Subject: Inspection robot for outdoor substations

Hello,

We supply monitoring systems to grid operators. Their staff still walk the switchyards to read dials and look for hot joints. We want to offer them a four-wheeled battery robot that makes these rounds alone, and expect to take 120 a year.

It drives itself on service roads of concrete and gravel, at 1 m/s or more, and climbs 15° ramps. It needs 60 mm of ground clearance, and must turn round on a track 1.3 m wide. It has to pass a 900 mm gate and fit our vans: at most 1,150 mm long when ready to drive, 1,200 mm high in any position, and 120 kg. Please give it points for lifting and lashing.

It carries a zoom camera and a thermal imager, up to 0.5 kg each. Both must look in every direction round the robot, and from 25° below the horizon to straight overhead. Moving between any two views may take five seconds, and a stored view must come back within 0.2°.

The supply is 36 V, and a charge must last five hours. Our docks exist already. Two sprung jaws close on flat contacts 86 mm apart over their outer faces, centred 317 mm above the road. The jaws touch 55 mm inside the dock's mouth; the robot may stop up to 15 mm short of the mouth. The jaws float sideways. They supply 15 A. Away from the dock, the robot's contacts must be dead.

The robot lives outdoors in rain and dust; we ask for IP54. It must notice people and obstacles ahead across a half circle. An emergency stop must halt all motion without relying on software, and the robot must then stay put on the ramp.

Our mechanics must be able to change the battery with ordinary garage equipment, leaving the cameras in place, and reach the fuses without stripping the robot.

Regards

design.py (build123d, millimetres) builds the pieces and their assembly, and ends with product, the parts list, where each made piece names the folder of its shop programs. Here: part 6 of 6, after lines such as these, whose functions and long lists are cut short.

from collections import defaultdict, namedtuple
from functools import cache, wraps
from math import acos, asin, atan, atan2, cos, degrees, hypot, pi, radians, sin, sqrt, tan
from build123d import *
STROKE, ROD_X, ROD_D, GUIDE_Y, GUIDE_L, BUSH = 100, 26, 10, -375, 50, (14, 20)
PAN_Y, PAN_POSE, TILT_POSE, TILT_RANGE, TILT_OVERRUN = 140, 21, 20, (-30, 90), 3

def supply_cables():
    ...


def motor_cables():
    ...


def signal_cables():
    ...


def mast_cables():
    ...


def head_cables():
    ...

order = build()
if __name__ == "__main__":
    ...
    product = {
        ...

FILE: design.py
        # Rails: 36 V from the battery (10 mm2) through the 60 A main fuse; 24 V 10 A and 12 V 5 A from the converters (fuses 10 and 3 A), which the main switch turns on.
        # 36 V: fuse block > two-pole contactor > driver fuse box (10 mm2) > four servo drivers (15 A fuse and 2 x 1.5 mm2 each; 9 A, 14 A peak).
        # The brake resistor hangs on the same fuse box (15 A fuse, two leads of 1.5 mm2; 12 A at 48 V), and so stays with the drivers when the contactor opens.
        # Capped hand socket > fuse block, and charging contacts > ideal diode > fuse block (20 A fuses, 4 mm2, 15 A); the contacts are dead off the dock.
        # A lead passes the main switch's signal on to the 12 V converter.
        # Each wheel: its driver feeds motor and brake by one cable (4 x 1.5 + 2 x 0.5 mm2) and reads the encoder by a second; the drivers hang on the controller's CAN bus.
        # 24 V: converter > branch fuse box > computer (3 A), scanner (2 A), radio bridge (1 A), and through the controller the stop line (2 A), the head's logic (1 A) and the head's motors (2 A).
        # All fuses lie under the hatch in the rear deck.
        # The head's supply cable holds its two pairs and the computer's RS-485 pair; with four for Ethernet that takes ten of the slip ring's ways, none over its 2 A.
        # Ethernet: a switch on the head board joins both cameras to one 100BASE-TX link. That link, computer and scanner each have a port on the bridge, which feeds both antennas.
        # Nose camera and speaker hang on the computer's USB.
        # 12 V: motion controller, and from it six ultrasonic sensors, tag reader and inertial unit (RS-485), scanner's field outputs, lamp, actuator (H-bridge) and contactor coil.
        # The stop button cuts all seven drives without software. One break contact feeds the coils of the contactor (the four drivers' 36 V) and of the controller's stop relay
        # (actuator and head motors). The other carries the stop line, a red pair from driver to driver, which is the only supply of their safe-torque-off inputs and of
        # the four brakes (24 V, 1.2 A in all): so the brakes close even while a rolling motor keeps its driver alive. The controller only reads that line.
        # Docking: the battery reports charge, current and temperature on RS-485, the diode's sense lead gives the contacts' voltage, and the actuator's potentiometer
        # the charging head's place. The controller releases the wheels only with that head home.
        # Head board: two stepper drivers (1.2 A), 5 V for both encoders, both limit switches and the Ethernet switch, 12 V for both cameras.
        "cables": supply_cables() + motor_cables() + signal_cables() + mast_cables() + head_cables(),
        "order": order,
        # These are screwed together bare, have their dowel holes reamed through, and are marked as pairs.
        "tolerances": {"together": [["Gear case", "Gear cover"], ["Head floor", "Worm bracket"], ["Head side", "Worm bracket"]]},
        "show": [
            {"move": {"roll": 700, "pan": -PAN_POSE, "tilt": -TILT_POSE}, "seconds": 2},
            {"move": {"pan": 70, "tilt": 45}, "seconds": 1.5},
            {"move": {"pan": -110, "tilt": -40}, "seconds": 2},
            {"move": {"pan": 0, "tilt": 0, "charging head": STROKE}, "seconds": 1.5},
            {"move": {"roll": 0, "charging head": 0}, "seconds": 1.5},
        ],
        "spec": {"grams": 96000, "size": [785, 1000, 1020], "volts": 36, "run_hours": 5},
    }
